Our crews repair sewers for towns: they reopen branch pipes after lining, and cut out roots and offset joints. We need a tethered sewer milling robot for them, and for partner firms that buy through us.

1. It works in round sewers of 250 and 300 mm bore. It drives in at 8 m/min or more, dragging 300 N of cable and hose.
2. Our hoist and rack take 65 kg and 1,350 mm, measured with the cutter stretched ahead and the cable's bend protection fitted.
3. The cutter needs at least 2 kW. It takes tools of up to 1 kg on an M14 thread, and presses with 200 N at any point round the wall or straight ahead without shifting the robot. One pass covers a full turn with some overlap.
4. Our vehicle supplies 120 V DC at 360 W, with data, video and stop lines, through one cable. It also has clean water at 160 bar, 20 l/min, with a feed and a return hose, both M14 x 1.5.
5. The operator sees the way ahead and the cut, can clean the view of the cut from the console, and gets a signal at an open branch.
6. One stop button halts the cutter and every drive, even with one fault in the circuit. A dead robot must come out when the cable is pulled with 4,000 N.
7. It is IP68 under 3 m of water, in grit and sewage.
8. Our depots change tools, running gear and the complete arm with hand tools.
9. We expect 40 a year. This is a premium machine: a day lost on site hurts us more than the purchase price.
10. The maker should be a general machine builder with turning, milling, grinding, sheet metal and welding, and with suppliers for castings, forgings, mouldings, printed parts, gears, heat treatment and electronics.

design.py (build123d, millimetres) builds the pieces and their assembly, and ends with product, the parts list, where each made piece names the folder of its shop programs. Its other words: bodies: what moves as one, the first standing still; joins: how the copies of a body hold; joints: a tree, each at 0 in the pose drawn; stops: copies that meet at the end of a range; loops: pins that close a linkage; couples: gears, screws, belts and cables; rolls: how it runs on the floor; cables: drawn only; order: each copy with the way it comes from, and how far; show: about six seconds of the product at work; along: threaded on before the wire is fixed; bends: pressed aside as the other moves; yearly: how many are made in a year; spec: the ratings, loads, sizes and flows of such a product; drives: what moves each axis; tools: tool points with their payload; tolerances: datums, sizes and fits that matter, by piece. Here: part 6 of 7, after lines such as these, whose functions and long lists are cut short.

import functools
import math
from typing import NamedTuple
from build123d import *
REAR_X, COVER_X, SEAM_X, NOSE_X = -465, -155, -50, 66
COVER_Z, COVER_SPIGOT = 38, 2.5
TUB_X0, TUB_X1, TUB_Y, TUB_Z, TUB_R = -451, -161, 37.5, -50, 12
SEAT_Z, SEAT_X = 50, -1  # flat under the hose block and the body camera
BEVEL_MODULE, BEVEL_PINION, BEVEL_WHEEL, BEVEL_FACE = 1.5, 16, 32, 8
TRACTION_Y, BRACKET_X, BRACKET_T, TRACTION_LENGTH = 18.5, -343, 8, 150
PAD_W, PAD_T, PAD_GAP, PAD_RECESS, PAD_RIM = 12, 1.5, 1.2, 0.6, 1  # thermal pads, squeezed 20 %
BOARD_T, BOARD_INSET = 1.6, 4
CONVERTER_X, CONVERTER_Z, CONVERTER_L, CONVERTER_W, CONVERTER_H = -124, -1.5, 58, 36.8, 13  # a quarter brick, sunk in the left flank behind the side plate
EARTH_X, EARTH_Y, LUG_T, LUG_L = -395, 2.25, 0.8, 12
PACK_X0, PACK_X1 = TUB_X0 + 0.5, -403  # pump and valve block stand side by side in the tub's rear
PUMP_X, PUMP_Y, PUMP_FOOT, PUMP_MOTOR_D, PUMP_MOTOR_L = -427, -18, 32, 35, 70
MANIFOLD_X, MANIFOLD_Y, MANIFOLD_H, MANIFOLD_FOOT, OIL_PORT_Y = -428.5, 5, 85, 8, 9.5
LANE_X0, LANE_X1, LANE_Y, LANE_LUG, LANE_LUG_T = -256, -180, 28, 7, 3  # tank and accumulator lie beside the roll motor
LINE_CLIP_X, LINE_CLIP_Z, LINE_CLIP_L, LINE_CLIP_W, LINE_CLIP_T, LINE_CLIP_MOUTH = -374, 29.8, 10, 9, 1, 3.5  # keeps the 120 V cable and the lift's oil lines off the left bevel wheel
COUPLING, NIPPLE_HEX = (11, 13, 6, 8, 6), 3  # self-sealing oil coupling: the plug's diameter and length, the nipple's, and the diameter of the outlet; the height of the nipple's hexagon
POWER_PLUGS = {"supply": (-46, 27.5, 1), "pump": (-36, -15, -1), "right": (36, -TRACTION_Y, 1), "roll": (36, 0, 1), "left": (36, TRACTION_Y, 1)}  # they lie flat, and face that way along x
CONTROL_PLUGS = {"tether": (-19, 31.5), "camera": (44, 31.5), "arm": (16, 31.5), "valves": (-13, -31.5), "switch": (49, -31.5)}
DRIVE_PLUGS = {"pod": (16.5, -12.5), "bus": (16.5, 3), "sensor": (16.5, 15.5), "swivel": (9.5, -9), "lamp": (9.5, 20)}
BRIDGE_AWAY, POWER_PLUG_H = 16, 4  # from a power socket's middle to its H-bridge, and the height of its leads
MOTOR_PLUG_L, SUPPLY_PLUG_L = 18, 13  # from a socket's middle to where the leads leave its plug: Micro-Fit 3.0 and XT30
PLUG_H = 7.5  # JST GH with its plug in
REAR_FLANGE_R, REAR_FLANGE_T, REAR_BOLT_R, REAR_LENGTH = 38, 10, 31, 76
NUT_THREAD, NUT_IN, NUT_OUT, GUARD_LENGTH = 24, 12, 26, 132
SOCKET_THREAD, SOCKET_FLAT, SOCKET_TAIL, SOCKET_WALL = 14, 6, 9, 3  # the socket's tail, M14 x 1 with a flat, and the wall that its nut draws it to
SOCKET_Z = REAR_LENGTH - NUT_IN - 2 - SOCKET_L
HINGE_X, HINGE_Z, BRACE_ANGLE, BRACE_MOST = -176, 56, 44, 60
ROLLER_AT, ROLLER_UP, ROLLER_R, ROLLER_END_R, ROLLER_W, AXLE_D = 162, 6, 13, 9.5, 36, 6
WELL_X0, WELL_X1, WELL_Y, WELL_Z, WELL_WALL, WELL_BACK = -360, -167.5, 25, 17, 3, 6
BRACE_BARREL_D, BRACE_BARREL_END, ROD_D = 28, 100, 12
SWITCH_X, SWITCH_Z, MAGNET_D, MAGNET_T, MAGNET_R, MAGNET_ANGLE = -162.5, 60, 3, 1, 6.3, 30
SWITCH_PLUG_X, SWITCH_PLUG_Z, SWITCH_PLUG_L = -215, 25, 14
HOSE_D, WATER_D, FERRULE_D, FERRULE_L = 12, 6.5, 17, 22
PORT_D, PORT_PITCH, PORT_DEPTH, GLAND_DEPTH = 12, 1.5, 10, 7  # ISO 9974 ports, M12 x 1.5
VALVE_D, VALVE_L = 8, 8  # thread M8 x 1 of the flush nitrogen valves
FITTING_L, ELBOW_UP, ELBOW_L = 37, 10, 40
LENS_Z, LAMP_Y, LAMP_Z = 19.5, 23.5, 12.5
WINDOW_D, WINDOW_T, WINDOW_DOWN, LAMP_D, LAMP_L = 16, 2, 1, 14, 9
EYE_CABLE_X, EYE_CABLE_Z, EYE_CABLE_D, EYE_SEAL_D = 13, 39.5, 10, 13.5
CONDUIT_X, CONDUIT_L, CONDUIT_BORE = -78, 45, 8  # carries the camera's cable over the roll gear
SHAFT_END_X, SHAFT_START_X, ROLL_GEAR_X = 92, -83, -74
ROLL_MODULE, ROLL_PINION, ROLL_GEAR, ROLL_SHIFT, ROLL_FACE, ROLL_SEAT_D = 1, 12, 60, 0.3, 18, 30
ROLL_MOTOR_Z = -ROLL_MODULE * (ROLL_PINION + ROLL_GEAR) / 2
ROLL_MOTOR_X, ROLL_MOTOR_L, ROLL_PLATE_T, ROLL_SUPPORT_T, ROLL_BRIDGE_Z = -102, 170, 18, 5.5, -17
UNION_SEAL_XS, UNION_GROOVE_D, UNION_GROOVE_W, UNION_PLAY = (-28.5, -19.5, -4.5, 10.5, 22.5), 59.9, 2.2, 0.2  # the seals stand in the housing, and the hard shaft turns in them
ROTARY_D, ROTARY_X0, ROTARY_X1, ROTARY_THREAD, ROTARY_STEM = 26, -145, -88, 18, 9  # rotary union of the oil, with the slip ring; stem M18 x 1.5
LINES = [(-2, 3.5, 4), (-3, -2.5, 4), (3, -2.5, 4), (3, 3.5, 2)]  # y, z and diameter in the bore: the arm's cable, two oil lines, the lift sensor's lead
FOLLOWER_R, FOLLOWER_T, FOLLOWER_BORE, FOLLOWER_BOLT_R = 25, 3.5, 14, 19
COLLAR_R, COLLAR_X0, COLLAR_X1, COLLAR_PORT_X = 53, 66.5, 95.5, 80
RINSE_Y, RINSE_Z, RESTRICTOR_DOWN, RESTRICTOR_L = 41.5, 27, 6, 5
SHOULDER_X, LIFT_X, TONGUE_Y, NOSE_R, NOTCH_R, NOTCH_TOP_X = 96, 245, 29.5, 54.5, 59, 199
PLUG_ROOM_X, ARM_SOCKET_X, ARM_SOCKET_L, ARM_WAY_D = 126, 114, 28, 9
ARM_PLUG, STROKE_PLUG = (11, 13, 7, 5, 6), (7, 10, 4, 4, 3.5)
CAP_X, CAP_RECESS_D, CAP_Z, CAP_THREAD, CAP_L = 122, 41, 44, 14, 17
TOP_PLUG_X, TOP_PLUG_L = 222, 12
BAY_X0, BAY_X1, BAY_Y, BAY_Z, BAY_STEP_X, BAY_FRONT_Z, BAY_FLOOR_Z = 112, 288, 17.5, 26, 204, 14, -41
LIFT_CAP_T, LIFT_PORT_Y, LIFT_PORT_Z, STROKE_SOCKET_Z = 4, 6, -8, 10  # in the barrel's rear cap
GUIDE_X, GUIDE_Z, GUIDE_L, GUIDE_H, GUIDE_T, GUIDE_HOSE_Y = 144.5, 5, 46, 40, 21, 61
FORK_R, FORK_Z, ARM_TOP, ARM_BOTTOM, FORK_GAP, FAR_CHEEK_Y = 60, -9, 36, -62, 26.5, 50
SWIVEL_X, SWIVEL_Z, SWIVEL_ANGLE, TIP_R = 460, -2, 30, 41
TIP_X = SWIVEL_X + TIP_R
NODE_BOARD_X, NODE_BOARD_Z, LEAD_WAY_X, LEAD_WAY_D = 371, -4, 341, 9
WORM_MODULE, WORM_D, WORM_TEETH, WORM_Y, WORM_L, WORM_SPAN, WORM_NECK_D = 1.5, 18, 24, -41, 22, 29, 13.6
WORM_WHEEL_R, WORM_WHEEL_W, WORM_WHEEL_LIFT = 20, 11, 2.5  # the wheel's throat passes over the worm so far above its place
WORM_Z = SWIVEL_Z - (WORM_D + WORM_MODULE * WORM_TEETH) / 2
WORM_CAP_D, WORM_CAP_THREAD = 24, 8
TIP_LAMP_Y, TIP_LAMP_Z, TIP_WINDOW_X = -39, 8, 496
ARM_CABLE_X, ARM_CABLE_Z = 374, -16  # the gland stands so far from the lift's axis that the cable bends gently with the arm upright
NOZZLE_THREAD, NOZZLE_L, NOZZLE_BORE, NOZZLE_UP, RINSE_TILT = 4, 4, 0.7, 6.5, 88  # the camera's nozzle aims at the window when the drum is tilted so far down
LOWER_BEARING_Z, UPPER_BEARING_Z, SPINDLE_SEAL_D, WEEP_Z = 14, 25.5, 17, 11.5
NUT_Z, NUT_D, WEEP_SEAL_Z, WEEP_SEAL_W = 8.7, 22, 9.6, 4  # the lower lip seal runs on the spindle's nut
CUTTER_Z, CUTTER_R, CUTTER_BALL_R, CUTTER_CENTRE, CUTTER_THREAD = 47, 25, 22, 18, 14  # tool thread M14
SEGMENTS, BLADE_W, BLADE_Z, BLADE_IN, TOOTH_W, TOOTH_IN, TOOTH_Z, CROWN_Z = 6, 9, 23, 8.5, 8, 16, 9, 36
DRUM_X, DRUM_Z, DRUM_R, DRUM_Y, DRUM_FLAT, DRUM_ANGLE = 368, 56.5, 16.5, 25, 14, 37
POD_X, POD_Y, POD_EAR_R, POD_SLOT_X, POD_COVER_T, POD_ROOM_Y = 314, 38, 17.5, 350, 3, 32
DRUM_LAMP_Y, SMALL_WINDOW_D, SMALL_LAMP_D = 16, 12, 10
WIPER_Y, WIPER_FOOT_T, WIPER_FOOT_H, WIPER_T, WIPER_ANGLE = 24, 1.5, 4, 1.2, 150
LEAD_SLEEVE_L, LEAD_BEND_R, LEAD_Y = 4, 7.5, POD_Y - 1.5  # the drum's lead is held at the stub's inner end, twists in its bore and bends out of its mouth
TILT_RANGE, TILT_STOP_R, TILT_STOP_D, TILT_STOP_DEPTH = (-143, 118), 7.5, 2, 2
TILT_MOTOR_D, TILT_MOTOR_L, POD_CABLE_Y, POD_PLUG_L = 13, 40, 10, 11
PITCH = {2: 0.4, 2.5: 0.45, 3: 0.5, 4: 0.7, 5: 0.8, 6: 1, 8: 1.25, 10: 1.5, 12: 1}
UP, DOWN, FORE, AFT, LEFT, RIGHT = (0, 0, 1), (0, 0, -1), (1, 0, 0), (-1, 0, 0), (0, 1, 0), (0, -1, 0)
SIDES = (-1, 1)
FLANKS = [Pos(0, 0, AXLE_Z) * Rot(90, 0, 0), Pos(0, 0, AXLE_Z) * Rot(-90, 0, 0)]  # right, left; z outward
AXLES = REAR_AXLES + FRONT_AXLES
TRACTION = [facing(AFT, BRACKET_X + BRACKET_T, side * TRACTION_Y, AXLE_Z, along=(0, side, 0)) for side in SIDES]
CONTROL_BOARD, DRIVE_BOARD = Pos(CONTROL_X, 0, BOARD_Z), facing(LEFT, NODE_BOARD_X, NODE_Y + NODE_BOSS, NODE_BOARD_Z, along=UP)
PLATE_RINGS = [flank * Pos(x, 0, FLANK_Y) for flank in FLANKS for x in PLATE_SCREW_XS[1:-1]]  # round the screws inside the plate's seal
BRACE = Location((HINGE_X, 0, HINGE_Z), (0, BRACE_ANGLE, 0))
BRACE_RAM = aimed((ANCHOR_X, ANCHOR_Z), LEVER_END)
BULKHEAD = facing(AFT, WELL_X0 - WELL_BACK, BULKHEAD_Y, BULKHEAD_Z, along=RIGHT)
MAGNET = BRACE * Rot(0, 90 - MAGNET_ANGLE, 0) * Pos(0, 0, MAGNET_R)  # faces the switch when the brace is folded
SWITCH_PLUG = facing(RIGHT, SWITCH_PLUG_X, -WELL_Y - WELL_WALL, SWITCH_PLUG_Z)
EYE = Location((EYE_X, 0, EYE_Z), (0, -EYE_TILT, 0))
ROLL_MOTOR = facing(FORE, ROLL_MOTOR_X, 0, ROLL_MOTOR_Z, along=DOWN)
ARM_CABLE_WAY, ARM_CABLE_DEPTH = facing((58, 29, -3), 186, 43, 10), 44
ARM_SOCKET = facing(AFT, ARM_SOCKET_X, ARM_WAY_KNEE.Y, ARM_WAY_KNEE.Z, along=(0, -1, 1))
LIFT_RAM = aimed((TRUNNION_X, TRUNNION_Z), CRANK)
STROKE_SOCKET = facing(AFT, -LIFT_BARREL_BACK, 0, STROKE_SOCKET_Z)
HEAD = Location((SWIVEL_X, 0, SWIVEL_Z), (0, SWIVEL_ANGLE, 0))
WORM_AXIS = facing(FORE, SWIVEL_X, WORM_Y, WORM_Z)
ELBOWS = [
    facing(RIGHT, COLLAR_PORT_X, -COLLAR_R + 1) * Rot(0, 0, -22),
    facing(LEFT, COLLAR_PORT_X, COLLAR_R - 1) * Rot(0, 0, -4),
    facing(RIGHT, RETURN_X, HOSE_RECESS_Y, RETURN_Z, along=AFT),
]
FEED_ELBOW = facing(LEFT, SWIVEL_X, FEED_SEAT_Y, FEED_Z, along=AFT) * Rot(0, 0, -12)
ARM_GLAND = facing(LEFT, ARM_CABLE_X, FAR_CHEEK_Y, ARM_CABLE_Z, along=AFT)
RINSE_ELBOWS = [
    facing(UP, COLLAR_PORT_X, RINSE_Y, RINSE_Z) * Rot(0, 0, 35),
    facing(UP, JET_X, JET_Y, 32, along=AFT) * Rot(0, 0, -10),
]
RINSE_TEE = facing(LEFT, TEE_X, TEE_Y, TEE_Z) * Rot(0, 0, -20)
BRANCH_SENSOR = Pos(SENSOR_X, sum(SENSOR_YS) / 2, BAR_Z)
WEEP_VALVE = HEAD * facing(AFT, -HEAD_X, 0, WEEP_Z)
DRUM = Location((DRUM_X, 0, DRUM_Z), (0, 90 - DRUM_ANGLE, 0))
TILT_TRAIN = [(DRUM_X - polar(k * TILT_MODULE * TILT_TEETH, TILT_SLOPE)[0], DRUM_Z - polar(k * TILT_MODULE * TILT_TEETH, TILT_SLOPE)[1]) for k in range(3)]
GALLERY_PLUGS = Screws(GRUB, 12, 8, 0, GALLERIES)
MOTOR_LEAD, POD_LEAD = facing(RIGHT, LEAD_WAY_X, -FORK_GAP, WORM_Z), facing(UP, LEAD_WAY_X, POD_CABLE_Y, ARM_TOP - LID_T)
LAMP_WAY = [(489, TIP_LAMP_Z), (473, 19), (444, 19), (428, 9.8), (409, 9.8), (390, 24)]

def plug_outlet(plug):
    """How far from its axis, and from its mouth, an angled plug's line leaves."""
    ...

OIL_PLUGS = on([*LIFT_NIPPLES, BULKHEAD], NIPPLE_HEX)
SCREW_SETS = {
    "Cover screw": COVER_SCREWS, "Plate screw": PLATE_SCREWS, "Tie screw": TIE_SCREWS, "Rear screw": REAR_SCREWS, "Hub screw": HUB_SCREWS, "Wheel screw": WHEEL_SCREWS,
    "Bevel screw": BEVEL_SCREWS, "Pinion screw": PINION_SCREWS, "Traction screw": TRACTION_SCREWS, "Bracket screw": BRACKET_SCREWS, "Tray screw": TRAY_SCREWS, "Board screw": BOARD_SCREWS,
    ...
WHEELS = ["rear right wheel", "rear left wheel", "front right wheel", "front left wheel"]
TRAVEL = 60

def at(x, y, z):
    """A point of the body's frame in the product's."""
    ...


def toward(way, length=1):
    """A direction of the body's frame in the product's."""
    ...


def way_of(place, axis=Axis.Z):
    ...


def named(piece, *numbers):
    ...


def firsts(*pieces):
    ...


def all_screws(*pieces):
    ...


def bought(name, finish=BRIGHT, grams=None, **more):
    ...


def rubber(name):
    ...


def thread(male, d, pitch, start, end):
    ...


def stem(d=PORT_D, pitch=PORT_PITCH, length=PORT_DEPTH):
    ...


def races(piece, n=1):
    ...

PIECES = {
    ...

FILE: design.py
    "Line seal": rubber("NBR multi-hole sealing insert 19, for 4, 4, 4 and 2"),
    "Wiper": rubber(f"NBR squeegee strip, cut to {2 * WIPER_Y}"),
    "Grommet": rubber("NBR grommet sleeve 6 x 9 x 10"), "Lead sleeve": rubber(f"NBR grommet sleeve 2.5 x 4 x {LEAD_SLEEVE_L}"),
    "Tether socket": bought("sealed hybrid panel socket M14x1 with flat, 2 power, earth and 10 signal contacts, 250 V 10 A", "black plastic", 20, threads=stem(SOCKET_THREAD, 1, SOCKET_TAIL)),
    "Pod socket": bought("keyed circular socket 9 mm, 9 contacts", "black plastic", 2),
    "Pod plug": bought("keyed circular plug 9 mm, 9 contacts", "black plastic", 2),
    "Arm socket": bought("sealed keyed circular socket 9 mm, 12 contacts, IP68", "black plastic", 4),
    "Arm plug": bought("sealed keyed angled push-pull plug, 12 contacts, IP68", "black plastic", 4),
    "Stroke plug": bought("sealed keyed angled push-pull plug, 3 contacts, IP68", "black plastic", 1),
    "Oil plug": bought("angled self-sealing quick coupling DN2, stainless, 200 bar", grams=9),
    "Switch socket": bought("keyed inline socket, 3 contacts", "black plastic", 1),
    "Line clip": bought(f"bond-on nylon cable clip {LINE_CLIP_W} x {LINE_CLIP_W}", "white plastic", 0.4),
    "Conduit": bought(f"PA12 tube {EYE_CABLE_D} x {CONDUIT_BORE}, cut to {CONDUIT_L}", "white plastic", 1.3),
    "Thermal pad": bought(f"thermal pad {PAD_W} x {PAD_W} x {PAD_T}, 5 W/mK", "grey rubber", material="silicone"),
    "Tether plug": bought("sealed hybrid plug with stainless shell and braid anchor, 250 V 10 A, 5 kN", grams=28),  # the tether itself belongs to the drum, and is left out
    "Earth lug": bought("toothed ring terminal M4, 1.5 mm2", "brass", 1),
    "Converter": bought("encased quarter-brick DC converter 360 W, 120 V to 24 V 15 A, with input fuse", "black plastic", 75),
    "Oil pump": bought("micro piston pump 0.2 l/min, 100 bar, with DC motor 35 mm, 24 V 60 W", "dark grey steel", 570),
    "Oil tank": bought("bladder tank 25 ml", "aluminium", 50),
    "Accumulator": bought("piston accumulator 10 ml, 160 bar", "steel", 85),
    "Valve block": bought("manifold 100 bar with relief valve, three 3/2 seat valves with check valves, normally open float valve, coils 20 mm, 24 V 6 W, and port reliefs", "aluminium", 470),
    "Brace switch": bought("sealed Hall switch 5 V", "black plastic", 2),
    "Branch sensor": bought("time-of-flight distance module, 1 to 1200 mm, 3.3 V, I2C", "black plastic", 0.5),
    "Zoom camera": bought("zoom camera module 1080p, 5 V 2 W", "black plastic", 30),
    "Board camera": bought("round camera module 14 mm, 5 V 1 W", "black plastic", 4),
    "Lamp": bought("LED lamp 14 mm with driver, 24 V 2 W", "white plastic", 4),
    "Small lamp": bought("LED lamp 10 mm with driver, 24 V 1 W", "white plastic", 2),
    "Window": bought("sapphire window 16 x 2", "clear", material="glass"),
    "Small window": bought("sapphire window 12 x 2", "clear", material="glass"),
    "Sensor window": bought("sapphire window 4 x 1", "clear", material="glass"),
    "Filling valve": bought("nitrogen filling valve M10x1 with sealing ring", threads=stem(10, 1, 7)),
    "Flush valve": bought("flush nitrogen filling valve M8x1 with sealing ring", threads=stem(VALVE_D, 1, VALVE_L)),
    "Weep valve": bought("vent check valve M5 with sealing ring, opens at 0.2 bar", threads=stem(5, PITCH[5], 3.5)),
    "Bulkhead nipple": bought("self-sealing coupling nipple DN2, bulkhead M6, 200 bar", threads=stem(6, 1, WELL_BACK)),
    "Lift nipple": bought("self-sealing coupling nipple DN2, stud M6x0.75 with sealing ring, 200 bar", threads=stem(6, 0.75, LIFT_CAP_T)),
    "Hose fitting": bought("crimp fitting DN6, stud M12x1.5 with sealing ring", threads=stem()),
    "Hose coupling": bought("crimp fitting DN6 with swivel nut M14x1.5"),
    "Hose elbow": bought("banjo crimp fitting DN6, M12x1.5, with sealing rings", threads=stem()),
    "Return hose": bought("high-pressure water hose DN6, 12 outside, 250 bar", "black rubber", 85, material="rubber NBR", tube=HOSE_D),
    "Feed hose": bought("high-pressure water hose DN6, 12 outside, 250 bar", "black rubber", 85, material="rubber NBR", tube=HOSE_D),
    "Hose clip": bought("rubber-lined P-clip 12", "dark grey plastic", 4),
    "Restrictor": bought("restrictor screw M5x5, bore 0.4", threads=[thread(True, 5, PITCH[5], (0, 0, 0), (0, 0, RESTRICTOR_L))]),  # 1 l/min at 160 bar: the two nozzles make 20 m/s of it, with 3 bar in the rinse tubes
    "Camera nozzle": bought("side-outlet fan nozzle M4, bore 0.7", "dark grey steel", threads=stem(NOZZLE_THREAD, PITCH[4], NOZZLE_L)),
    "Fork nozzle": bought("nozzle screw M4x4, bore 0.7", threads=[thread(True, NOZZLE_THREAD, PITCH[4], (0, 0, 0), (0, 0, NOZZLE_L))]),
    "Rinse elbow": bought("push-in elbow M5 for 4 mm tube", threads=stem(5, 0.8, 4)),
    "Rinse tee": bought("push-in tee M5 for 4 mm tube", threads=stem(5, 0.8, 4)),
    "Cable gland": bought("angled cable gland M12x1.5 with sealing ring", threads=stem(length=GLAND_DEPTH)),
    "Gallery plug": bought("taper screw plug M12x1", threads=stem(GALLERY_PLUGS.d, PITCH[12], GALLERY_PLUGS.length)),
    "Shoulder plug": bought("screw plug DIN 908 M12x1.5", threads=stem(length=TOP_PLUG_L)),
    "Cutter blade": bought("carbide blade, brazing grade", "#1f8fe0 paint", material="tool steel O1"),
    "Cutter tooth": bought("carbide tooth, brazing grade", "#1f8fe0 paint", material="tool steel O1"),
    "Cutter crown": bought("carbide centre tip, brazing grade", "#1f8fe0 paint", material="tool steel O1"),
}
for piece, threads in {
    "Rear block": [thread(False, NUT_THREAD, 1.5, (0, 0, REAR_LENGTH), (0, 0, REAR_LENGTH - NUT_IN - 2))],
    "Plug nut": stem(NUT_THREAD, 1.5, NUT_IN),
    "Shoulder": [thread(False, CAP_THREAD, 2, (CAP_X, 0, CAP_Z), (CAP_X, 0, BAY_Z))],
    "Bleed cap": stem(CAP_THREAD, 2, CAP_L),
    "Near cheek": [thread(False, WORM_CAP_D, 1, (TIP_X, WORM_Y, WORM_Z), (TIP_X - WORM_CAP_THREAD, WORM_Y, WORM_Z))],
    "Worm cap": stem(WORM_CAP_D, 1, WORM_CAP_THREAD),
    "Spindle": [thread(True, CUTTER_THREAD, 2, (0, 0, CUTTER_Z + 4), (0, 0, CUTTER_Z + 17)), thread(True, 12, PITCH[12], (0, 0, NUT_Z), (0, 0, LOWER_BEARING_Z - 0.5))],
    "Spindle nut": [thread(False, 12, PITCH[12], (0, 0, NUT_Z), (0, 0, LOWER_BEARING_Z))],
    "Cutter body": [thread(False, CUTTER_THREAD, 2, (0, 0, 0), (0, 0, 18))],
}.items():
    PIECES[piece]["threads"] = threads


def wheel_copies(n):
    shaft = [f"Rear shaft-{n}", f"Bevel wheel-{n}", f"Bevel key-{n}", f"Bevel screw-{n}"] if n < 3 else [f"Front shaft-{n - 2}"]
    turning = ("Sprocket", "Sprocket key", "Wheel key", "Housing bearing inner", "Plate bearing inner", "Wheel hub", "Seal sleeve", "Wheel disc", "Tyre", "Hub ring", "Hub washer", "Bonded washer", "Hub screw")
    return shaft + [f"{piece}-{n}" for piece in turning] + named("Wheel screw", *range(4 * n - 3, 4 * n + 1))


CARTRIDGE_SEALS = firsts("Upper cartridge ring", "Cartridge ring", "Lower cartridge ring")
BODIES = {
    "carriage": ["Carriage housing-1"],
    **{wheel: wheel_copies(n + 1) for n, wheel in enumerate(WHEELS)},
    "right motor": ["Traction output-1", "Bevel pinion-1", "Pinion screw-1"],
    "left motor": ["Traction output-2", "Bevel pinion-2", "Pinion screw-2"],
    "brace": firsts("Brace", "Roller holder", "Roller axle", "Axle clip", "Hinge pin", "Brace magnet") + ["Clevis pin-2", "Clevis clip-2"] + all_screws("Hinge screw", "Holder screw"),
    "roller": ["Roller-1"],
    "brace barrel": ["Brace barrel-1"],
    "brace rod": ["Brace rod-1"],
    "roll motor": firsts("Roll output", "Roll pinion"),
    "shoulder": firsts("Shoulder", "Roll shaft", "Collar", "Front roll bearing inner", "Rear roll bearing inner", "Roll gear", "Lock nut", "Restrictor", "Rinse elbow", "Belly cover", "Bleed cap", "Shoulder plug", "Hose guide", "Guide plate", "Line seal", "Grommet")
    + firsts("Gland follower", "Rotary rotor", "Collar key", "Arm socket", "Arm plug") + named("Shoulder dowel", 1, 2) + named("Roll key", 1, 2) + named("Hose elbow", 1, 2) + named("Trunnion block", 1, 2) + named("Pivot bush", 1, 2)
    + all_screws("Collar screw", "Clock screw", "Gallery plug", "Gland screw", "Shoulder screw", "Belly screw", "Guide screw"),
    "lift barrel": firsts("Lift barrel", "Stroke plug") + named("Lift nipple", 1, 2) + named("Oil plug", 1, 2),
    "lift rod": ["Lift rod-1"],
    "arm": firsts(
        "Yoke", "Pivot pin", "Crank pin", "Arm block", "Near cheek", "Far cheek", "Arm lid", "Sensor bar", "Gear cover", "Gear gasket", "Near bush", "Far bush", "Node seal", "Lid seal", "Motor bore ring",
        "Pod socket", "Pod plug", "Tilt stop", "Drive board", "Cable gland", "Worm cap", "Cap ring", "Swivel gearmotor", "Bumper washer", "Pod housing", "Pod near cover", "Pod far cover", "Tilt gearmotor",
        "Branch sensor", "Camera nozzle", "Fork nozzle", "Wiper",
    )
    + ["Window-4", "Lamp-3"] + named("Yoke dowel", 1, 2) + named("Sensor window", 1, 2) + named("Trunnion ring", 1, 2, 3, 4) + named("Cheek dowel", 1, 2, 3, 4) + named("Worm bearing outer", 1, 2)
    + named("Port ring", 3, 4) + named("Lead ring", 1, 2, 3) + named("Hose elbow", 3, 4) + ["Rinse elbow-2", "Rinse tee-1"] + named("Pod gasket", 1, 2) + named("Flush valve", 1, 2)
    + all_screws(
        "Pin screw", "Yoke screw", "Long cheek screw", "Cheek screw", "Lid screw", "Bar screw", "Accessory screw", "Lamp screw", "Bumper screw", "Node screw", "Swivel motor screw",
        "Gear cover screw", "Return plug", "Feed plug", "Tilt motor screw", "Pod screw", "Pod cover screw",
    ),
    "worm": firsts("Worm", "Swivel output") + named("Worm bearing inner", 1, 2),
    "head": firsts("Motor housing", "Motor flange", "Water motor", "Worm wheel", "Spindle seal", "Weep seal", "Flange ring", "Weep valve") + ["Hub washer-5"] + CARTRIDGE_SEALS + named("Spindle bearing outer", 1, 2)
    + all_screws("Flange screw", "Trunnion plug", "Worm wheel screw"),
    "cutter": firsts("Spindle", "Water rotor", "Spindle nut", "Drive ring", "Cutter body", "Cutter crown") + named("Spindle bearing inner", 1, 2)
    + [f"{piece}-{n + 1}" for piece in ("Cutter blade", "Cutter tooth") for n in range(SEGMENTS)],
    "arm camera": firsts("Drum", "Board camera", "Tilt gear", "Tilt stub", "Lead stub", "Lead sleeve") + ["Window-5"] + [f"{piece}-{n}" for piece in ("Small window", "Small lamp", "Stub ring") for n in (1, 2)],
    "idler": ["Idler pin-1", "Tilt gear-2"],
    "tilt motor": firsts("Tilt pinion", "Tilt output"),
}

JOINS = [
    # Lip seals are sold 0.15 to 0.3 over their bore, and the spindle's upper seat is ground to k5; both are drawn at size
    # The collar is shrunk on, and grips with 72 MPa round the water's cross holes; the trunnion bushes go in with retaining compound, which seals theirs
    *[[a, b, "press"] for a, b in (
        ("Collar-1", "Roll shaft-1"), ("Near bush-1", "Near cheek-1"), ("Far bush-1", "Far cheek-1"), ("Bend guard-1", "Tether plug-1"), ("Pinion bush-1", "Roll bridge-1"),
        ("Tilt stub-1", "Drum-1"), ("Lead stub-1", "Drum-1"), ("Tilt gear-1", "Tilt stub-1"), ("Tilt gear-2", "Idler pin-1"),
        ("Roll seal-1", "Front housing-1"), ("Spindle seal-1", "Motor flange-1"), ("Weep seal-1", "Motor flange-1"), ("Spindle bearing inner-2", "Spindle-1"),
        ("Front roll bearing inner-1", "Roll shaft-1"), ("Front roll bearing outer-1", "Front housing-1"), ("Rear roll bearing outer-1", "Front housing-1"),
    )],
    *[[f"{piece}-{n}", holder, how] for piece, holder, how in (("Pivot bush", "Shoulder-1", "press"), ("Yoke dowel", "Arm block-1", "press"), ("Steady dowel", "Motor bracket-1", "press"), ("Shoulder dowel", "Collar-1", "press"), ("Sensor window", "Sensor bar-1", "glue")) for n in (1, 2)],
    # These dowels go in with retaining compound, which seals their holes
    ["Tilt stop-1", "Pod housing-1", "press"], *[[f"Plate dowel-{n}", f"Side plate-{(n + 1) // 2}", "press"] for n in (1, 2, 3, 4)],
    *[[f"{piece}-1", f"{holder}-1", "glue"] for piece, holder in (("Brace magnet", "Brace"), ("Switch socket", "Top cover"), ("Pod socket", "Arm block"), ("Pod plug", "Pod housing"), ("Arm socket", "Shoulder"), ("Branch sensor", "Sensor bar"), ("Wiper", "Pod housing"))],
    # These plugs latch with a sleeve; the latch is not drawn
    *[[plug, holder, "snap"] for plug, holder in zip([*named("Oil plug", 1, 2, 3), *firsts("Stroke plug", "Arm plug")], [*named("Lift nipple", 1, 2), *firsts("Bulkhead nipple", "Lift barrel", "Arm socket")])],
    *[[f"Seal sleeve-{n}", f"Wheel hub-{n}", "glue"] for n in (1, 2, 3, 4)],
    ["Line clip-1", "Carriage housing-1", "glue"], ["Conduit-1", "Front housing-1", "glue"],
    ["Line seal-1", "Roll shaft-1", "press"], ["Grommet-1", "Shoulder-1", "press"], ["Lead sleeve-1", "Lead stub-1", "press"],
    ["Tilt pinion-1", "Tilt output-1", "glue"],  # the flat takes the torque, and retaining compound keeps it on
    *[[f"Wheel seal-{n}", f"Side plate-{2 - n % 2}", "press"] for n in (1, 2, 3, 4)],
    *[[f"Window-{n + 1}", holder, "glue"] for n, holder in enumerate(["Camera bezel-1"] * 3 + ["Near cheek-1", "Drum-1"])],
    *[[f"Small window-{n}", "Drum-1", "glue"] for n in (1, 2)],
    *[[f"{end}-{n + 1}", hose, "crimp"] for n, hose in enumerate(firsts("Return hose", "Feed hose")) for end in ("Hose fitting", "Hose coupling")],
    ["Front housing-1", "Carriage housing-1", "glue"],
    *[[a, b, "glue"] for a, b in (
        ("Trunnion plug-1", "Motor housing-1"), ("Trunnion plug-2", "Motor housing-1"), ("Feed plug-1", "Far cheek-1"), ("Return plug-1", "Far cheek-1"), ("Gallery plug-1", "Roll shaft-1"), ("Gallery plug-2", "Roll shaft-1"),
        ("Restrictor-1", "Collar-1"), ("Bulkhead nipple-1", "Top cover-1"), ("Lamp screw-1", "Near cheek-1"), ("Tilt motor screw-1", "Pod housing-1"), ("Lock nut-1", "Roll shaft-1"), ("Worm cap-1", "Near cheek-1"),
        ("Spindle nut-1", "Spindle-1"), ("Worm wheel screw-1", "Motor housing-1"), ("Camera nozzle-1", "Far cheek-1"), ("Fork nozzle-1", "Far cheek-1"),
    )],
    *[[f"{screw}-{n}", f"{holder}-{n}", "glue"] for screw, holder in (("Pinion screw", "Bevel pinion"), ("Bevel screw", "Bevel wheel")) for n in (1, 2)],
    *[[f"Hub screw-{n + 1}", wheel_copies(n + 1)[0], "glue"] for n in range(4)],
    *[[screw, "Motor housing-1", "glue"] for screw in all_screws("Flange screw")],
    *[[screw, "Shoulder-1", "glue"] for screw in all_screws("Shoulder screw")],
    *[[tip, "Cutter body-1", "braze"] for tip in BODIES["cutter"] if tip.startswith("Cutter") and tip != "Cutter body-1"],
]


def hinge(name, on, moves, point, axis, *limits):
    return {"name": name, "type": "hinge", "on": on, "moves": moves, "at": at(*point), "axis": toward(axis), **({"range": list(limits)} if limits else {})}


def ram(name, on, frame, stroke, swing):
    """A cylinder's barrel swings on its mount, and its rod slides in it."""
    return [
        hinge(f"{name} barrel", on, f"{name} barrel", frame.position, LEFT, *swing),
        {"name": f"{name} rod", "type": "slide", "on": f"{name} barrel", "moves": f"{name} rod", "at": at(*frame.position), "axis": toward(way_of(frame, Axis.X)), "range": list(stroke)},
    ]


JOINTS = [
    *[hinge(wheel, "carriage", wheel, axle.position, LEFT) for wheel, axle in zip(WHEELS, AXLES)],
    *[hinge(motor, "carriage", motor, place.position, FORE) for motor, place in zip(("right motor", "left motor"), TRACTION)],
    hinge("brace", "carriage", "brace", (HINGE_X, 0, HINGE_Z), LEFT, -BRACE_ANGLE, BRACE_MOST - BRACE_ANGLE),
    *ram("brace", "carriage", BRACE_RAM, (-5, 18), (-3, 3)),
    hinge("roller", "brace", "roller", (BRACE * Pos(-ROLLER_AT, 0, ROLLER_UP)).position, LEFT),
    hinge("rotate", "carriage", "shoulder", (COLLAR_X0, 0, 0), FORE, -210, 210),
    hinge("roll motor", "carriage", "roll motor", ROLL_MOTOR.position, FORE),
    hinge("lift", "shoulder", "arm", (LIFT_X, 0, 0), RIGHT, -20, 90),
    *ram("lift", "shoulder", LIFT_RAM, (-10, 50), (-10, 10)),
    hinge("swivel", "arm", "head", (SWIVEL_X, 0, SWIVEL_Z), LEFT, -SWIVEL_ANGLE, 180 - SWIVEL_ANGLE),
    hinge("worm", "arm", "worm", WORM_AXIS.position, FORE),
    hinge("spindle", "head", "cutter", HEAD.position, way_of(HEAD)),
    hinge("camera tilt", "arm", "arm camera", (DRUM_X, 0, DRUM_Z), LEFT, *TILT_RANGE),
    *[hinge(body, "arm", body, (x, 0, z), LEFT) for body, (x, z) in zip(("idler", "tilt motor"), TILT_TRAIN[1:])],
]


def meshes(follows, drive, ratio, *between):
    return {"follows": follows, "drive": drive, "ratio": ratio, "between": list(between)}


COUPLES = [
    *[{"follows": WHEELS[n + 1], "drive": WHEELS[n - 1], "between": named("Sprocket", n + 2, n), "belt": f"Chain-{n}"} for n in (1, 2)],
    meshes("right motor", WHEELS[0], BEVEL_WHEEL / BEVEL_PINION, "Bevel pinion-1", "Bevel wheel-1"),
    meshes("left motor", WHEELS[1], -BEVEL_WHEEL / BEVEL_PINION, "Bevel pinion-2", "Bevel wheel-2"),
    meshes("roll motor", "rotate", -ROLL_GEAR / ROLL_PINION, "Roll pinion-1", "Roll gear-1"),
    meshes("worm", "swivel", WORM_TEETH, "Worm-1", "Worm wheel-1"),
    meshes("idler", "camera tilt", -1, "Tilt gear-2", "Tilt gear-1"),
    meshes("tilt motor", "idler", -1, "Tilt pinion-1", "Tilt gear-2"),
]


def drive(joint, fixed, moving, rated, peak, speed, brake=False, n=1):
    return {"joint": joint, "by": [f"{fixed}-{n}", f"{moving}-{n}"], "rated": rated, "peak": peak, "speed": speed, "brake": brake}


DRIVES = [
    *[drive(WHEELS[n - 1], "Traction gearmotor", "Traction output", 15, 17.5, 150, True, n) for n in (1, 2)],
    drive("rotate", "Roll gearmotor", "Roll output", 80, 105, 24, True),  # 17 and 22 N m at the gearhead
    # At 100 bar the lift gives 156 N m as drawn, 108 fully down and 93 fully up; the valve block holds it, and lets it float after a stop
    drive("lift", "Lift barrel", "Lift rod", 110, 135, 10),
    drive("swivel", "Swivel gearmotor", "Swivel output", 25, 30, 12, True),  # 2.3 and 2.8 N m at the worm
    drive("spindle", "Water motor", "Water rotor", 2.4, 3, 60000),
    # The brace gives 94 N m folded and 42 fully up, which is 555 to 600 N at the roller throughout; these are its figures as drawn
    drive("brace", "Brace barrel", "Brace rod", 60, 66, 20),
    drive("camera tilt", "Tilt gearmotor", "Tilt output", 0.35, 0.5, 30),
]


def cable(d, finish, *points):
    """Points are (x, y, z); a body's name holds for the points after it, and a list is the direction at the point before."""
    stops, body = [], "carriage"
    for point in points:
        if isinstance(point, str):
            body = point
        elif isinstance(point, list):
            stops[-1][2] = Vector(*point)
        else:
            stops.append([body, Vector(*point), None])
    legs = [(b[1] - a[1]).normalized() for a, b in zip(stops, stops[1:])]
    ways = [a + b for a, b in zip(legs[:1] + legs, legs + legs[-1:])]
    return {"d": d, "finish": finish, "through": [[body, at(*point), toward((given or way).normalized())] for (body, point, given), way in zip(stops, ways)]}


def plug(name):
    """The top of a signal plug, on the control board or on the arm's board."""
    frame, plugs = (CONTROL_BOARD, CONTROL_PLUGS) if name in CONTROL_PLUGS else (DRIVE_BOARD, DRIVE_PLUGS)
    return tuple((frame * Pos(*plugs[name], BOARD_T + PLUG_H)).position)


def power_plug(name):
    """The back of a plug that lies on the control board, and the way that its leads leave."""
    (x, y, way), length = POWER_PLUGS[name], SUPPLY_PLUG_L if name == "supply" else MOTOR_PLUG_L
    return tuple((CONTROL_BOARD * Pos(x + way * length, y, BOARD_T + POWER_PLUG_H)).position), [way, 0, 0]


def outlet(elbow, length=ELBOW_L, up=ELBOW_UP, way=1):
    return tuple((elbow * Pos(length, 0, up)).position), [way * v for v in way_of(elbow, Axis.X)]


def to_rotary(y, z):
    """Into the back of the rotary union's stator."""
    return (ROTARY_X0, y, z), [1, 0, 0]


def from_manifold(z):
    """Out of the valve block, beside its coils."""
    return (MANIFOLD_X, OIL_PORT_Y, z), [1, 0, 0]


def into(place, plug):
    """Into an angled plug."""
    return outlet(place, *plug_outlet(plug), -1)


def through_roll_shaft(line):
    """From the rotary union's rotor along the roll shaft's bore, with which it turns, to the plugs' room in the collar."""
    y, z, _ = LINES[line]
    return "shoulder", (SHAFT_START_X + ROTARY_STEM, y, z), [1, 0, 0], (SHAFT_END_X + FOLLOWER_T, y, z), [1, 0, 0]


WIRE, OIL, SOCKET_X, MOTOR_END_X = "black rubber", "dark grey plastic", REAR_X - SOCKET_Z + SOCKET_TAIL, BRACKET_X + BRACKET_T + TRACTION_LENGTH
LAMP_PAIR = ((-0.6, WIRE), (0.6, "red plastic"))  # a lamp's two leads, side by side
CONVERTER_END = CONVERTER_X + CONVERTER_L / 2
WAY_IN, WAY_OUT = (tuple((ARM_CABLE_WAY * Pos(0, 0, z)).position) for z in (5 - ARM_CABLE_DEPTH, 0))

# Rails: 120 V DC, 3 A from the tether to the converter, fused in it at 5 A; 24 V from the converter, which limits it to 15 A, to the control board.
#   Each branch that leaves that board on thin contacts has a fast fuse that the converter can clear: the arm's motor rail 2 A (on two contacts) and its 24 V 0.5 A, brakes 1 A,
#   valves 2 x 0.75 A, body lamps 0.5 A, camera and brace switch 0.75 A, stop loop 0.25 A, lift sensor 0.125 A. A diode and a capacitor carry the logic over the dip.
#   The tether's earth goes to its own screw in the tub. Each board makes 5 V (2 A; 0.6 A in the arm) and 3.3 V for its logic, encoders, cameras and sensors; these stay on after a stop.
# Stop: the console's button has two contacts. One holds the relays K1 and K3 to ground; the other feeds K2 with 24 V, and K2 holds a transistor on. So no one short bridges both.
#   K1 and that transistor are in series in the motor rail (motors, brakes, oil pump and valves); K2 and K3 are in series in the loop that holds the water pump's dump valve shut.
#   The controller can drop either channel, and proves each before a restart. K1 closes first, the transistor then charges the rail in 13 ms, and it opens first: K1 switches no current.
#   A stop, a dead supply or a broken tether stops the cutter. Without their coils the valves vent the brace and let the lift float, so that both fold and the robot can be pulled out.
# Oil: a check valve and the accumulator hold the brace's 100 bar while the pump feeds the lift; each lift port has a check valve and a relief at 130 bar.
# Control board: four H-bridges, each with its current limit and current signal: traction motors and oil pump (3 A each, limited to 3.5 A) and roll motor (3 A, limited to 4 A);
#   three brakes, two wheel encoders and the roll's absolute encoder; four valve coils, body camera and its lamps, brace switch, lift sensor; CAN and video to the tether.
# Drive board, in the arm: swivel motor (1 A, limited to 1.2 A) with its brake and absolute encoder; tilt motor (limited to 50 mA), whose encoder is zeroed on the drum's stop;
#   arm camera, its lamps, the tip lamp and the branch sensor.
# A lead that passes a gland, a sealing insert or a way filled with resin gets its plug's housing after it is threaded.
# Hoses and oil lines among the cables are drawn without their crimped ends, and a cable's cores as one strand
CABLES = [
    # Tether socket to earth, converter and control board, and the 24 V rail
    cable(2.5, "#9fb52a plastic", (SOCKET_X, 2, -4.5), (-451, EARTH_Y, -4.5), [1, 0, 0], (-436, EARTH_Y, -18), (-427, EARTH_Y, -39), (EARTH_X - LUG_L, EARTH_Y, TUB_Z + 2.2), [1, 0, 0]),
    cable(
        4, WIRE, (SOCKET_X, 1, 3.5), (-451, EARTH_Y, 3.5), [1, 0, 0], (-428, EARTH_Y, 6), [1, 0, 0.1], (-406, 3.5, 13),
        (LINE_CLIP_X, 30.2, 27.5), [1, 0, 0], (LINE_CLIP_X + LINE_CLIP_L, 30.2, 27.5), [1, 0, 0], (-345, 31, 23.3), (-220, 33.5, 18), [1, 0, 0],
        (-183, 30.5, 8), (-165, 15.5, 11.5), (-145, 10, 17), [1, 0, 0], (-102, 10, 17), [1, 0, 0], (-85, 24, 15), [0, 1, 0], (CONVERTER_END, 38, 12), [-1, 0, 0],
    ),
    # The signal lead goes under the accumulator's oil line, which keeps it off the left bevel wheel
    cable(3, WIRE, (SOCKET_X, 2, -1), (-451, EARTH_Y, -1), [1, 0, 0], (-425, EARTH_Y, -1), [1, 0, 0], (-395, 4, -21), (-375, -1, -23), (-362, -2, -26.5), (-351.5, 10, -31.5), [0, 1, -0.2], plug("tether")),

    cable(
        4, "red plastic", *power_plug("supply"), (-358, 23.5, -29), (-298.5, 28, -28.5), (-245, 33, -27.5), [1, 0, 0], (-190, 33, -27.5), [1, 0, 0], (-173, 30.5, -17), (-162, 17.5, 3),
        (-145, 15, 9), [1, 0, 0], (-102, 15, 9), [1, 0, 0], (-85, 27, 6), [0, 1, 0], (CONVERTER_END, 39, 3), [-1, 0, 0],
    ),
    # Motors, with their brakes and encoders, and the oil pump
    *[
        cable(4, WIRE, *power_plug(motor), (-258, side * 26.5, -23.5), [1, 0, 0], (-180, side * 26.5, -23.5), [1, 0, 0], (-168, side * 22, -12), [0, -side * 0.4, 1], (MOTOR_END_X, side * 17, -1), [-1, 0, 0])
        for motor, side in zip(("right", "left"), SIDES)
    ],
    cable(4, WIRE, *power_plug("roll"), (ROLL_MOTOR_X - ROLL_MOTOR_L, 0, ROLL_MOTOR_Z - 1), [1, 0, 0]),
    cable(3, WIRE, *power_plug("pump"), (-401, -15, -28), [0, 0, 1], (-401, -15.5, -17), [0, 0, 1], (PUMP_X + PUMP_MOTOR_D / 2, -17, -8), [-1, 0, 0]),
    # Valves, body camera and brace switch
    cable(3, WIRE, *from_manifold(-34), (-400, OIL_PORT_Y, -32), [1, 0, 0], (-370, OIL_PORT_Y, -32), [1, 0, 0], (-356, -5, -31), (-353, -22, -30), plug("valves")),
    cable(
        4, WIRE, plug("camera"), (-277.5, 35, -21), (-256, 34.5, -21.5), [1, 0, 0], (-200, 34.5, -21), (-181.5, 32, -13.5), (-165, 12, 8), (-151, 5, 15), (-112, 0, 22), [1, 0, 0.2], (CONDUIT_X, 0, EYE_CABLE_Z), [1, 0, 0],
        (EYE_CABLE_X - 12, 0, EYE_CABLE_Z), [1, 0, 0], (EYE_CABLE_X, 0, SEAT_Z + 1), [0, 0, 1], (EYE_CABLE_X + 3, 0, 62),
    ),
    *[
        cable(
            1.1, finish, (EYE_CABLE_X + 3, 0, 62 + aside),
            *[tuple((EYE * Pos(x, side * y, LAMP_Z - 1 + aside)).position) for x, y in ((-46.5, 7), (-44.5, 11.5), (-39, 13.5), (-21, 13.5), (-15.5, 16), (-15, 20), (-WINDOW_DOWN - WINDOW_T - LAMP_L, LAMP_Y))],
        )
        for side in SIDES
        for aside, finish in LAMP_PAIR
    ],
    cable(
        3, WIRE, plug("switch"), (-275, -34, -25), (-256, -34.5, -22), [1, 0, 0], (-190, -34.5, -22), [1, 0, 0], (-176, -34, -7), [0, 0, 1], (-190, -35, 7), [-1, 0, 0],
        (-265, -35, 7), [-1, 0, 0], (-274, -33, 16), [0, 0, 1], (-265, -31, SWITCH_PLUG_Z), [1, 0, 0], tuple((SWITCH_PLUG * Pos(-SWITCH_PLUG_L / 2, 0, 3)).position), [1, 0, 0],
    ),
    cable(3, WIRE, tuple((SWITCH_PLUG * Pos(SWITCH_PLUG_L / 2, 0, 3)).position), [1, 0, 0], (-177, -31, 24), (-165, -25, 22), (SWITCH_X, -12, 22), (SWITCH_X, 0, COVER_Z - COVER_SPIGOT), [0, 0, 1], (SWITCH_X, 0, SWITCH_Z)),
    # The arm's rails, CAN and video, and the lift sensor, pass the slip ring. Outside the shoulder the arm's cable runs in a red spiral guard
    cable(4, WIRE, plug("arm"), (-308, 18, -28), (-292, 4, -22), (-272, 0, -15.8), [1, 0, 0], (-215, 0, -15.8), [1, 0, 0], (-175, 0, -8), *to_rotary(0, -6)),
    cable(2, WIRE, *through_roll_shaft(3), (106, 7, 9), (104, 8.5, 21), (93.5, -1.5, 30), (96, -12, 28.5), (108.5, -14.5, 26.5), (115.5, -7, 23), "lift barrel", *into(LIFT_RAM * STROKE_SOCKET, STROKE_PLUG)),
    cable(4, WIRE, *through_roll_shaft(0), (101.5, -3.5, 3.5), (116.5, -15, 5), (121.5, -18.5, 14), (120.5, -15, 24.5), (113.5, -4.5, 30), *into(ARM_SOCKET, ARM_PLUG)),
    cable(6, WIRE, "shoulder", tuple((ARM_SOCKET * Pos(0, 0, -ARM_SOCKET_L)).position), [1, 0, 0], WAY_IN, way_of(ARM_CABLE_WAY), WAY_OUT, way_of(ARM_CABLE_WAY)),
    cable(9, "#9c4a42 plastic", "shoulder", WAY_OUT, way_of(ARM_CABLE_WAY), (235, 50, 27), "arm", (280, 53, 20), *outlet(ARM_GLAND, 20, 8.5, -1)),
    cable(4, WIRE, "arm", (ARM_CABLE_X, FAR_CHEEK_Y, ARM_CABLE_Z), (ARM_CABLE_X, FORK_GAP, ARM_CABLE_Z), [0, -1, 0], plug("bus")),
    # In the arm: swivel motor, the pod with its tilt motor and camera, tip lamp and branch sensor
    cable(3, WIRE, "arm", plug("swivel"), (352, 5, -10), (LEAD_WAY_X, -9, WORM_Z), [0, -1, 0], (LEAD_WAY_X, WORM_Y + 10, WORM_Z), [0, -1, 0]),
    cable(3, WIRE, "arm", plug("pod"), (352, 6, 7), tuple((POD_LEAD * Pos(0, 0, -POD_PLUG_L)).position), [0, 0, 1]),
    cable(1.5, WIRE, "arm", tuple((POD_LEAD * Pos(0, 0, POD_PLUG_L)).position), [0, 0, 1], (338, 12, 49), (TILT_TRAIN[2][0] + 1, TILT_MOTOR_L - POD_ROOM_Y + 1, TILT_TRAIN[2][1])),
    cable(
        2.5, WIRE, "arm", tuple((POD_LEAD * Pos(0, 0, POD_PLUG_L)).position), [0, 0, 1], (337.5, 14, 50), (334, 22, 50.5), (336, 32, 51), (348, 36, 53.5), [1, 0.05, 0.25], (DRUM_X - LEAD_BEND_R, LEAD_Y, DRUM_Z), [1, 0, 0],
        "arm camera", (DRUM_X, LEAD_Y - LEAD_BEND_R, DRUM_Z), [0, -1, 0], (DRUM_X, 0, DRUM_Z),
    ),
    *[
        cable(
            1.1, finish, "arm", plug("lamp"), (391, 2, 13), *[(LAMP_WAY[-1][0] + aside, y, LAMP_WAY[-1][1]) for y in (-14, -24)],
            *[(x, -FORK_GAP - 1.3, z - aside) for x, z in ((394, 21), (406, 12), (412, 9.8), (426, 9.8), (430, 11), (442, 17.8), (446, 19), (471, 19), (475, 17.6), (486, 10))], (489, -32, TIP_LAMP_Z - aside),
        )
        for aside, finish in LAMP_PAIR
    ],
    cable(2, WIRE, "arm", plug("sensor"), (384, 2, 20), (389, -6, 26), (398, -8.25, 26), [1, 0, 0], (414, -8.25, 26), [1, 0, 0], tuple((BRANCH_SENSOR * Pos(1, 0, 0.5)).position), [1, 0, 2]),
    *[cable(3, WIRE, "arm camera", (DRUM_X, 0, DRUM_Z), tuple((DRUM * Pos(0, side * (DRUM_LAMP_Y - 2), 0)).position), tuple((DRUM * Pos(0, side * DRUM_LAMP_Y, 5.7)).position)) for side in SIDES],
    # Oil, in DN2 micro hose that bends to a radius of 7.5: the pump to tank and valves, the valves to accumulator and brace, and through the rotary union to the lift
    cable(4, OIL, (PACK_X1, -10, -27.5), [1, 0, 0], (-350, -10, -27), [1, 0, 0], (-300, -27, -27), (LANE_X0, -LANE_Y, -36), [1, 0, 0]),
    cable(4, OIL, *from_manifold(-28), (-350, OIL_PORT_Y, -27), [1, 0, 0], (-295.5, 17, -31), (-283, 22.5, -32), (LANE_X0, LANE_Y, -39), [1, 0, 0]),
    *[cable(4, OIL, *from_manifold(z), (PACK_X1, OIL_PORT_Y, z), [1, 0, 0], knee, (PACK_X1, y, -21), [-1, 0, 0]) for z, knee, y in ((7, (-386, 0, -7), -9.5), (1, (-390, 2.5, -10), -4))],
    cable(
        4, OIL, *from_manifold(30), (-417, OIL_PORT_Y, 30), [1, 0, 0], (-405, -2.5, 30), [0, -1, 0], (-405, -23, 30), [0, -1, 0], (-393, -35, 30), [1, 0, 0], (-381, -23, 30), [0, 1, 0],
        *into(OIL_PLUGS[2], COUPLING),
    ),
    cable(4, OIL, tuple((BULKHEAD * Pos(0, 0, -WELL_BACK - 4)).position), [1, 0, 0], (-330, 20, 36), (-290, 20, 38), "brace barrel", (-246, BRACE_BARREL_D / 2, 38), [0.5, -1, 0]),
    *[
        cable(
            4, OIL, *from_manifold(z), (-410, OIL_PORT_Y, z), [1, 0, 0], (-378, 34.3, z + 8.5), [1, 0, 0], (-203, 33, z + 8.5), [1, 0, 0], *sweep_in, *to_rotary(y, 2),
        )
        for z, sweep_in, y in ((19, ((-186.5, 31.5, 15.5), (-176.5, 14, 1.5)), -5), (23.5, ((-173.5, 32.5, 16.5), (-158, 9.5, 4.5)), 5))
    ],
    cable(4, OIL, *through_roll_shaft(1), (111.5, -6, 1), (115.5, -10.5, 13), (105, -6.5, 29), (98.5, 9.5, 27.5), (103.5, 15.5, 4.5), "lift barrel", *into(OIL_PLUGS[1], COUPLING)),
    cable(4, OIL, *through_roll_shaft(2), (108, 5.5, 3), (111.5, 5.5, 15), (105, -1, 25), (95.5, -16, 23.5), (98.5, -26.5, 7), "lift barrel", *into(OIL_PLUGS[0], COUPLING)),
    # Water to the cutter's motor and back, and the rinse lines of the arm camera and the cutter
    cable(HOSE_D, WIRE, "shoulder", *outlet(ELBOWS[0]), (150, -68, -24), (188, -69, -30), "arm", (230, -69, -24), (272, -68, 0), (325, -62, 21), *outlet(ELBOWS[2], way=-1)),
    cable(HOSE_D, WIRE, "shoulder", *outlet(ELBOWS[1]), (GUIDE_X, GUIDE_HOSE_Y, GUIDE_Z), [1, 0, 0], (GUIDE_X + GUIDE_L / 2, GUIDE_HOSE_Y, GUIDE_Z), [1, 0, 0], (200, 62, 15), "arm", (235, 61, 16), (287, 64, 5), (335, 72, 6), (385, 63, 9), *outlet(FEED_ELBOW, way=-1)),
    cable(4, "#dcdcd8 plastic", "shoulder", *outlet(RINSE_ELBOWS[0], 18, 9.5), (120, 70, 23), (145, 74, 8), (175, 74, 4), (220, 73, 8), "arm", (265, 62, 38), (304, 50, 66), (331, 49, 62), (346, 56, 34), *outlet(RINSE_TEE, -18, 9.5)),
    cable(4, "#1f8fe0 plastic", "arm", *outlet(RINSE_TEE, 18, 9.5), (416, 52, 35), *outlet(RINSE_ELBOWS[1], 18, 9.5, -1)),
]


def put(copies, way=None, travel=TRAVEL, **more):
    return {"put": [copies] if isinstance(copies, str) else copies, **({"from": toward(way), "travel": travel} if way else {}), **more}


def put_along(copies, *moves):
    """moves: (way, length), from its place outward."""
    return put(copies, path=[toward(way, length) for way, length in moves])


def tighten(piece, *numbers):
    """One step for each direction that these screws go in from."""
    screws, ways = SCREW_SETS[piece], {}
    for n in numbers or range(1, len(screws.places) + 1):
        ways.setdefault(tuple(way_of(screws.places[n - 1])), []).append(f"{piece}-{n}")
    return [put(names, way, screws.length + 40) for way, names in ways.items()]


def group(name, steps, *how, **more):
    """What is built aside, and the step that puts it in."""
    return [{"group": name, "steps": steps}, put(f"@{name}", *how, **more)]


def back(way):
    return [-v for v in way]


def axle_steps(n):
    out, side = way_of(AXLES[n - 1]), way_of(AXLES[n - 1], Axis.X)
    shaft = f"Rear shaft-{n}" if n < 3 else f"Front shaft-{n - 2}"
    steps = [put(shaft), put(races("Housing bearing", n), out), put([f"Sprocket key-{n}"] + [f"Bevel key-{n}"] * (n < 3), side), put(f"Sprocket-{n}", out)]
    return group(f"axle {n}", steps, out, 80)


def flank_steps(n):
    out = way_of(FLANKS[n - 1])
    rings = len(PLATE_RINGS) // 2
    plate = [
        put(f"Side plate-{n}"), put(named("Plate dowel", 2 * n - 1, 2 * n), back(out)), *[put(races("Plate bearing", k), back(out)) for k in (n, n + 2)],
        put([f"Plate seal-{n}", *named("Plate ring", *range(rings * (n - 1) + 1, rings * n + 1))], back(out)),
    ]
    return [put(f"Chain-{n}", in_place="opened"), *group(f"side plate {n}", plate, out)]


def wheel_steps(n):
    out, side = way_of(AXLES[n - 1]), way_of(AXLES[n - 1], Axis.X)
    return [
        put_along(f"Wheel key-{n}", (side, 4), (out, 40)), put(f"Wheel seal-{n}", out), *group(f"hub {n}", [put(f"Wheel hub-{n}"), put(f"Seal sleeve-{n}", back(out))], out),
        *[put(f"{piece}-{n}", out) for piece in ("Hub ring", "Hub washer", "Bonded washer")], *tighten("Hub screw", n),
        put(f"Tyre-{n}", out), put(f"Wheel disc-{n}", out), *tighten("Wheel screw", *range(4 * n - 3, 4 * n + 1)),
    ]


LOOKING, SPINDLE_WAY, DRUM_WAY, BRACE_UP = way_of(EYE, Axis.X), way_of(HEAD), way_of(DRUM), way_of(BRACE)
TRACTION_STEPS = [
    put("Motor bracket-1"), *[put([f"Traction gearmotor-{n}", f"Traction output-{n}"], FORE) for n in (1, 2)], *tighten("Traction screw"),
    put(named("Bevel pinion", 1, 2), AFT), *tighten("Pinion screw"), put(named("Steady dowel", 1, 2), AFT), put("Pinion steady-1", AFT), *tighten("Steady screw"),
]
SHAFT_STEPS = [
    put("Roll shaft-1"), *tighten("Gallery plug"), put("Collar key-1", DOWN), put("Collar-1", FORE), *tighten("Clock screw"), *tighten("Collar screw"), put(named("Shoulder dowel", 1, 2), FORE),
    # The shaft stands on its collar; the lip seal goes on over its ramp, and a sleeve on the inner ring presses the bearing to its shoulder
    put("Roll seal-1", AFT, 170), put(races("Front roll bearing"), AFT, 170),
]
ROLL_STEPS = [
    put("Front housing-1"), *tighten("Flank screw"), put(named("Weep valve", 2, 3), DOWN, 20), put(named("Union ring", *range(1, len(UNION_SEAL_XS) + 1)), FORE, 120),
    # The housing is warmed to 70 C, so that the outer ring slides in with no force on the balls, and so again to renew a seal; a split shim behind the collar pushes the lip seal home, and is drawn out sideways
    *group("roll shaft", SHAFT_STEPS, FORE, 170),
    put(races("Rear roll bearing"), AFT), put("Roll key-1", DOWN), put("Roll key-2", UP), put(named("Bridge dowel", 1, 2), AFT), put("Pinion support-1", AFT), put("Roll gear-1", AFT), put("Lock nut-1", AFT), put("Conduit-1", AFT),
    *group("roll drive", [put("Roll bridge-1"), put("Pinion bush-1", FORE), put(firsts("Roll gearmotor", "Roll output"), AFT), *tighten("Roll motor screw"), put("Roll pinion-1", FORE)], AFT),
    *tighten("Bridge screw"), put(firsts("Rotary stator", "Rotary rotor"), AFT, 130), *tighten("Rotary screw"), put("Line seal-1", FORE), put("Gland follower-1", FORE), *tighten("Gland screw"),
]
BRACE_STEPS = [
    put("Brace-1"), put("Brace magnet-1", way_of(MAGNET), 20), *group("roller", [put("Roller holder-1"), put("Roller-1", BRACE_UP), put("Roller axle-1", RIGHT), put("Axle clip-1", BRACE_UP, 20)], BRACE_UP), *tighten("Holder screw"),
    put(firsts("Brace barrel", "Brace rod"), AFT), put("Clevis pin-2", RIGHT), put("Anchor-1", AFT), put("Clevis pin-1", RIGHT), put(named("Clevis clip", 1, 2), DOWN, 20),
]
COVER_STEPS = [
    put("Top cover-1"), put("Bulkhead nipple-1", AFT, 20), put("Switch socket-1", RIGHT),
    *group("brace", BRACE_STEPS, UP, 80), put("Hinge pin-1", RIGHT, 90), *tighten("Hinge screw"), *tighten("Anchor screw"),
    put("Switch ring-1", UP), put("Brace switch-1", UP), *tighten("Switch screw"),
    # The brace's oil line and the switch's lead are plugged in with the cover held 90 up; each has a loop that long
    put("Oil plug-3", AFT, 20),
]
TAIL_STEPS = [
    put("Rear block-1"), put("Rear seal-1", FORE), *group("socket", [put("Tether socket-1"), put("Socket ring-1", FORE)], AFT), put("Socket nut-1", FORE),
    *group("tether end", [put("Tether plug-1"), put("Plug nut-1", AFT), put("Bend guard-1", AFT)], AFT),
]
EYE_STEPS = [
    put("Camera housing-1"), put("Bezel gasket-1", LOOKING),
    *group("bezel", [put("Camera bezel-1"), put("Zoom camera-1", back(LOOKING)), *tighten("Zoom screw"), put(named("Lamp", 1, 2), LOOKING), put(named("Window", 1, 2, 3), LOOKING)], LOOKING),
    *tighten("Bezel screw"), put("Camera seal-1", DOWN),
]
FLANGE_STEPS = [
    put("Motor flange-1"), put(races("Spindle bearing", 2), SPINDLE_WAY), put("Spindle seal-1", SPINDLE_WAY), put("Spindle-1", SPINDLE_WAY),
    put(races("Spindle bearing", 1), back(SPINDLE_WAY)), *[put(f"{piece}-1", back(SPINDLE_WAY)) for piece in ("Spindle nut", "Weep seal", "Drive ring", "Flange ring")],
]
HEAD_STEPS = [
    put("Motor housing-1"), *tighten("Trunnion plug"), *group("water motor", [put(firsts("Water motor", "Water rotor")), put(CARTRIDGE_SEALS, back(SPINDLE_WAY))], SPINDLE_WAY, 80),
    *group("flange", FLANGE_STEPS, SPINDLE_WAY), *tighten("Flange screw"), put("Weep valve-1", way_of(WEEP_VALVE), 20),
]
NEAR_STEPS = [
    put("Near cheek-1"), put("Near bush-1", LEFT), put("Trunnion ring-1", LEFT), put(firsts("Swivel gearmotor", "Swivel output"), AFT, 150), *tighten("Swivel motor screw"),
    put(races("Worm bearing", 1), FORE, 80), put("Worm-1", FORE, 80), put(races("Worm bearing", 2), FORE), *group("worm cap", [put("Worm cap-1"), put("Cap ring-1", AFT)], FORE),
    put_along("Worm wheel-1", (UP, WORM_WHEEL_LIFT), (RIGHT, 30)),
    put("Lamp-3", FORE), *tighten("Lamp screw"), put("Window-4", FORE), put("Bumper washer-1", FORE), *tighten("Bumper screw"),
]
FAR_STEPS = [put("Far cheek-1"), put("Far bush-1", RIGHT), put(named("Trunnion ring", 2, 3, 4), RIGHT), *tighten("Return plug"), *tighten("Feed plug"), put("Camera nozzle-1", UP), put("Fork nozzle-1", RIGHT)]
DRUM_STEPS = [put("Drum-1"), put(["Board camera-1", *named("Small lamp", 1, 2)], DRUM_WAY), put(["Window-5", *named("Small window", 1, 2)], DRUM_WAY)]
POD_STEPS = [
    put("Pod housing-1"), put("Wiper-1", FORE), *group("drum", DRUM_STEPS, UP),
    *[step for n, stub, out in ((1, "Tilt stub-1", RIGHT), (2, "Lead stub-1", LEFT)) for step in group(f"stub {n}", [put(stub), put(f"Stub ring-{n}", out)], out)],
    put(firsts("Lead sleeve", "Tilt stop"), LEFT), put("Tilt gear-1", RIGHT), *group("idler", [put("Idler pin-1"), put("Tilt gear-2", RIGHT)], RIGHT),
    *group("tilt drive", [put(firsts("Tilt gearmotor", "Tilt output")), put("Tilt pinion-1", RIGHT)], RIGHT), *tighten("Tilt motor screw"), put("Pod plug-1", DOWN),
    put("Pod gasket-1", RIGHT), put("Pod near cover-1", RIGHT), put("Pod gasket-2", LEFT), put("Pod far cover-1", LEFT), *tighten("Pod cover screw"), put("Lead ring-3", DOWN), put("Flush valve-2", AFT),
]
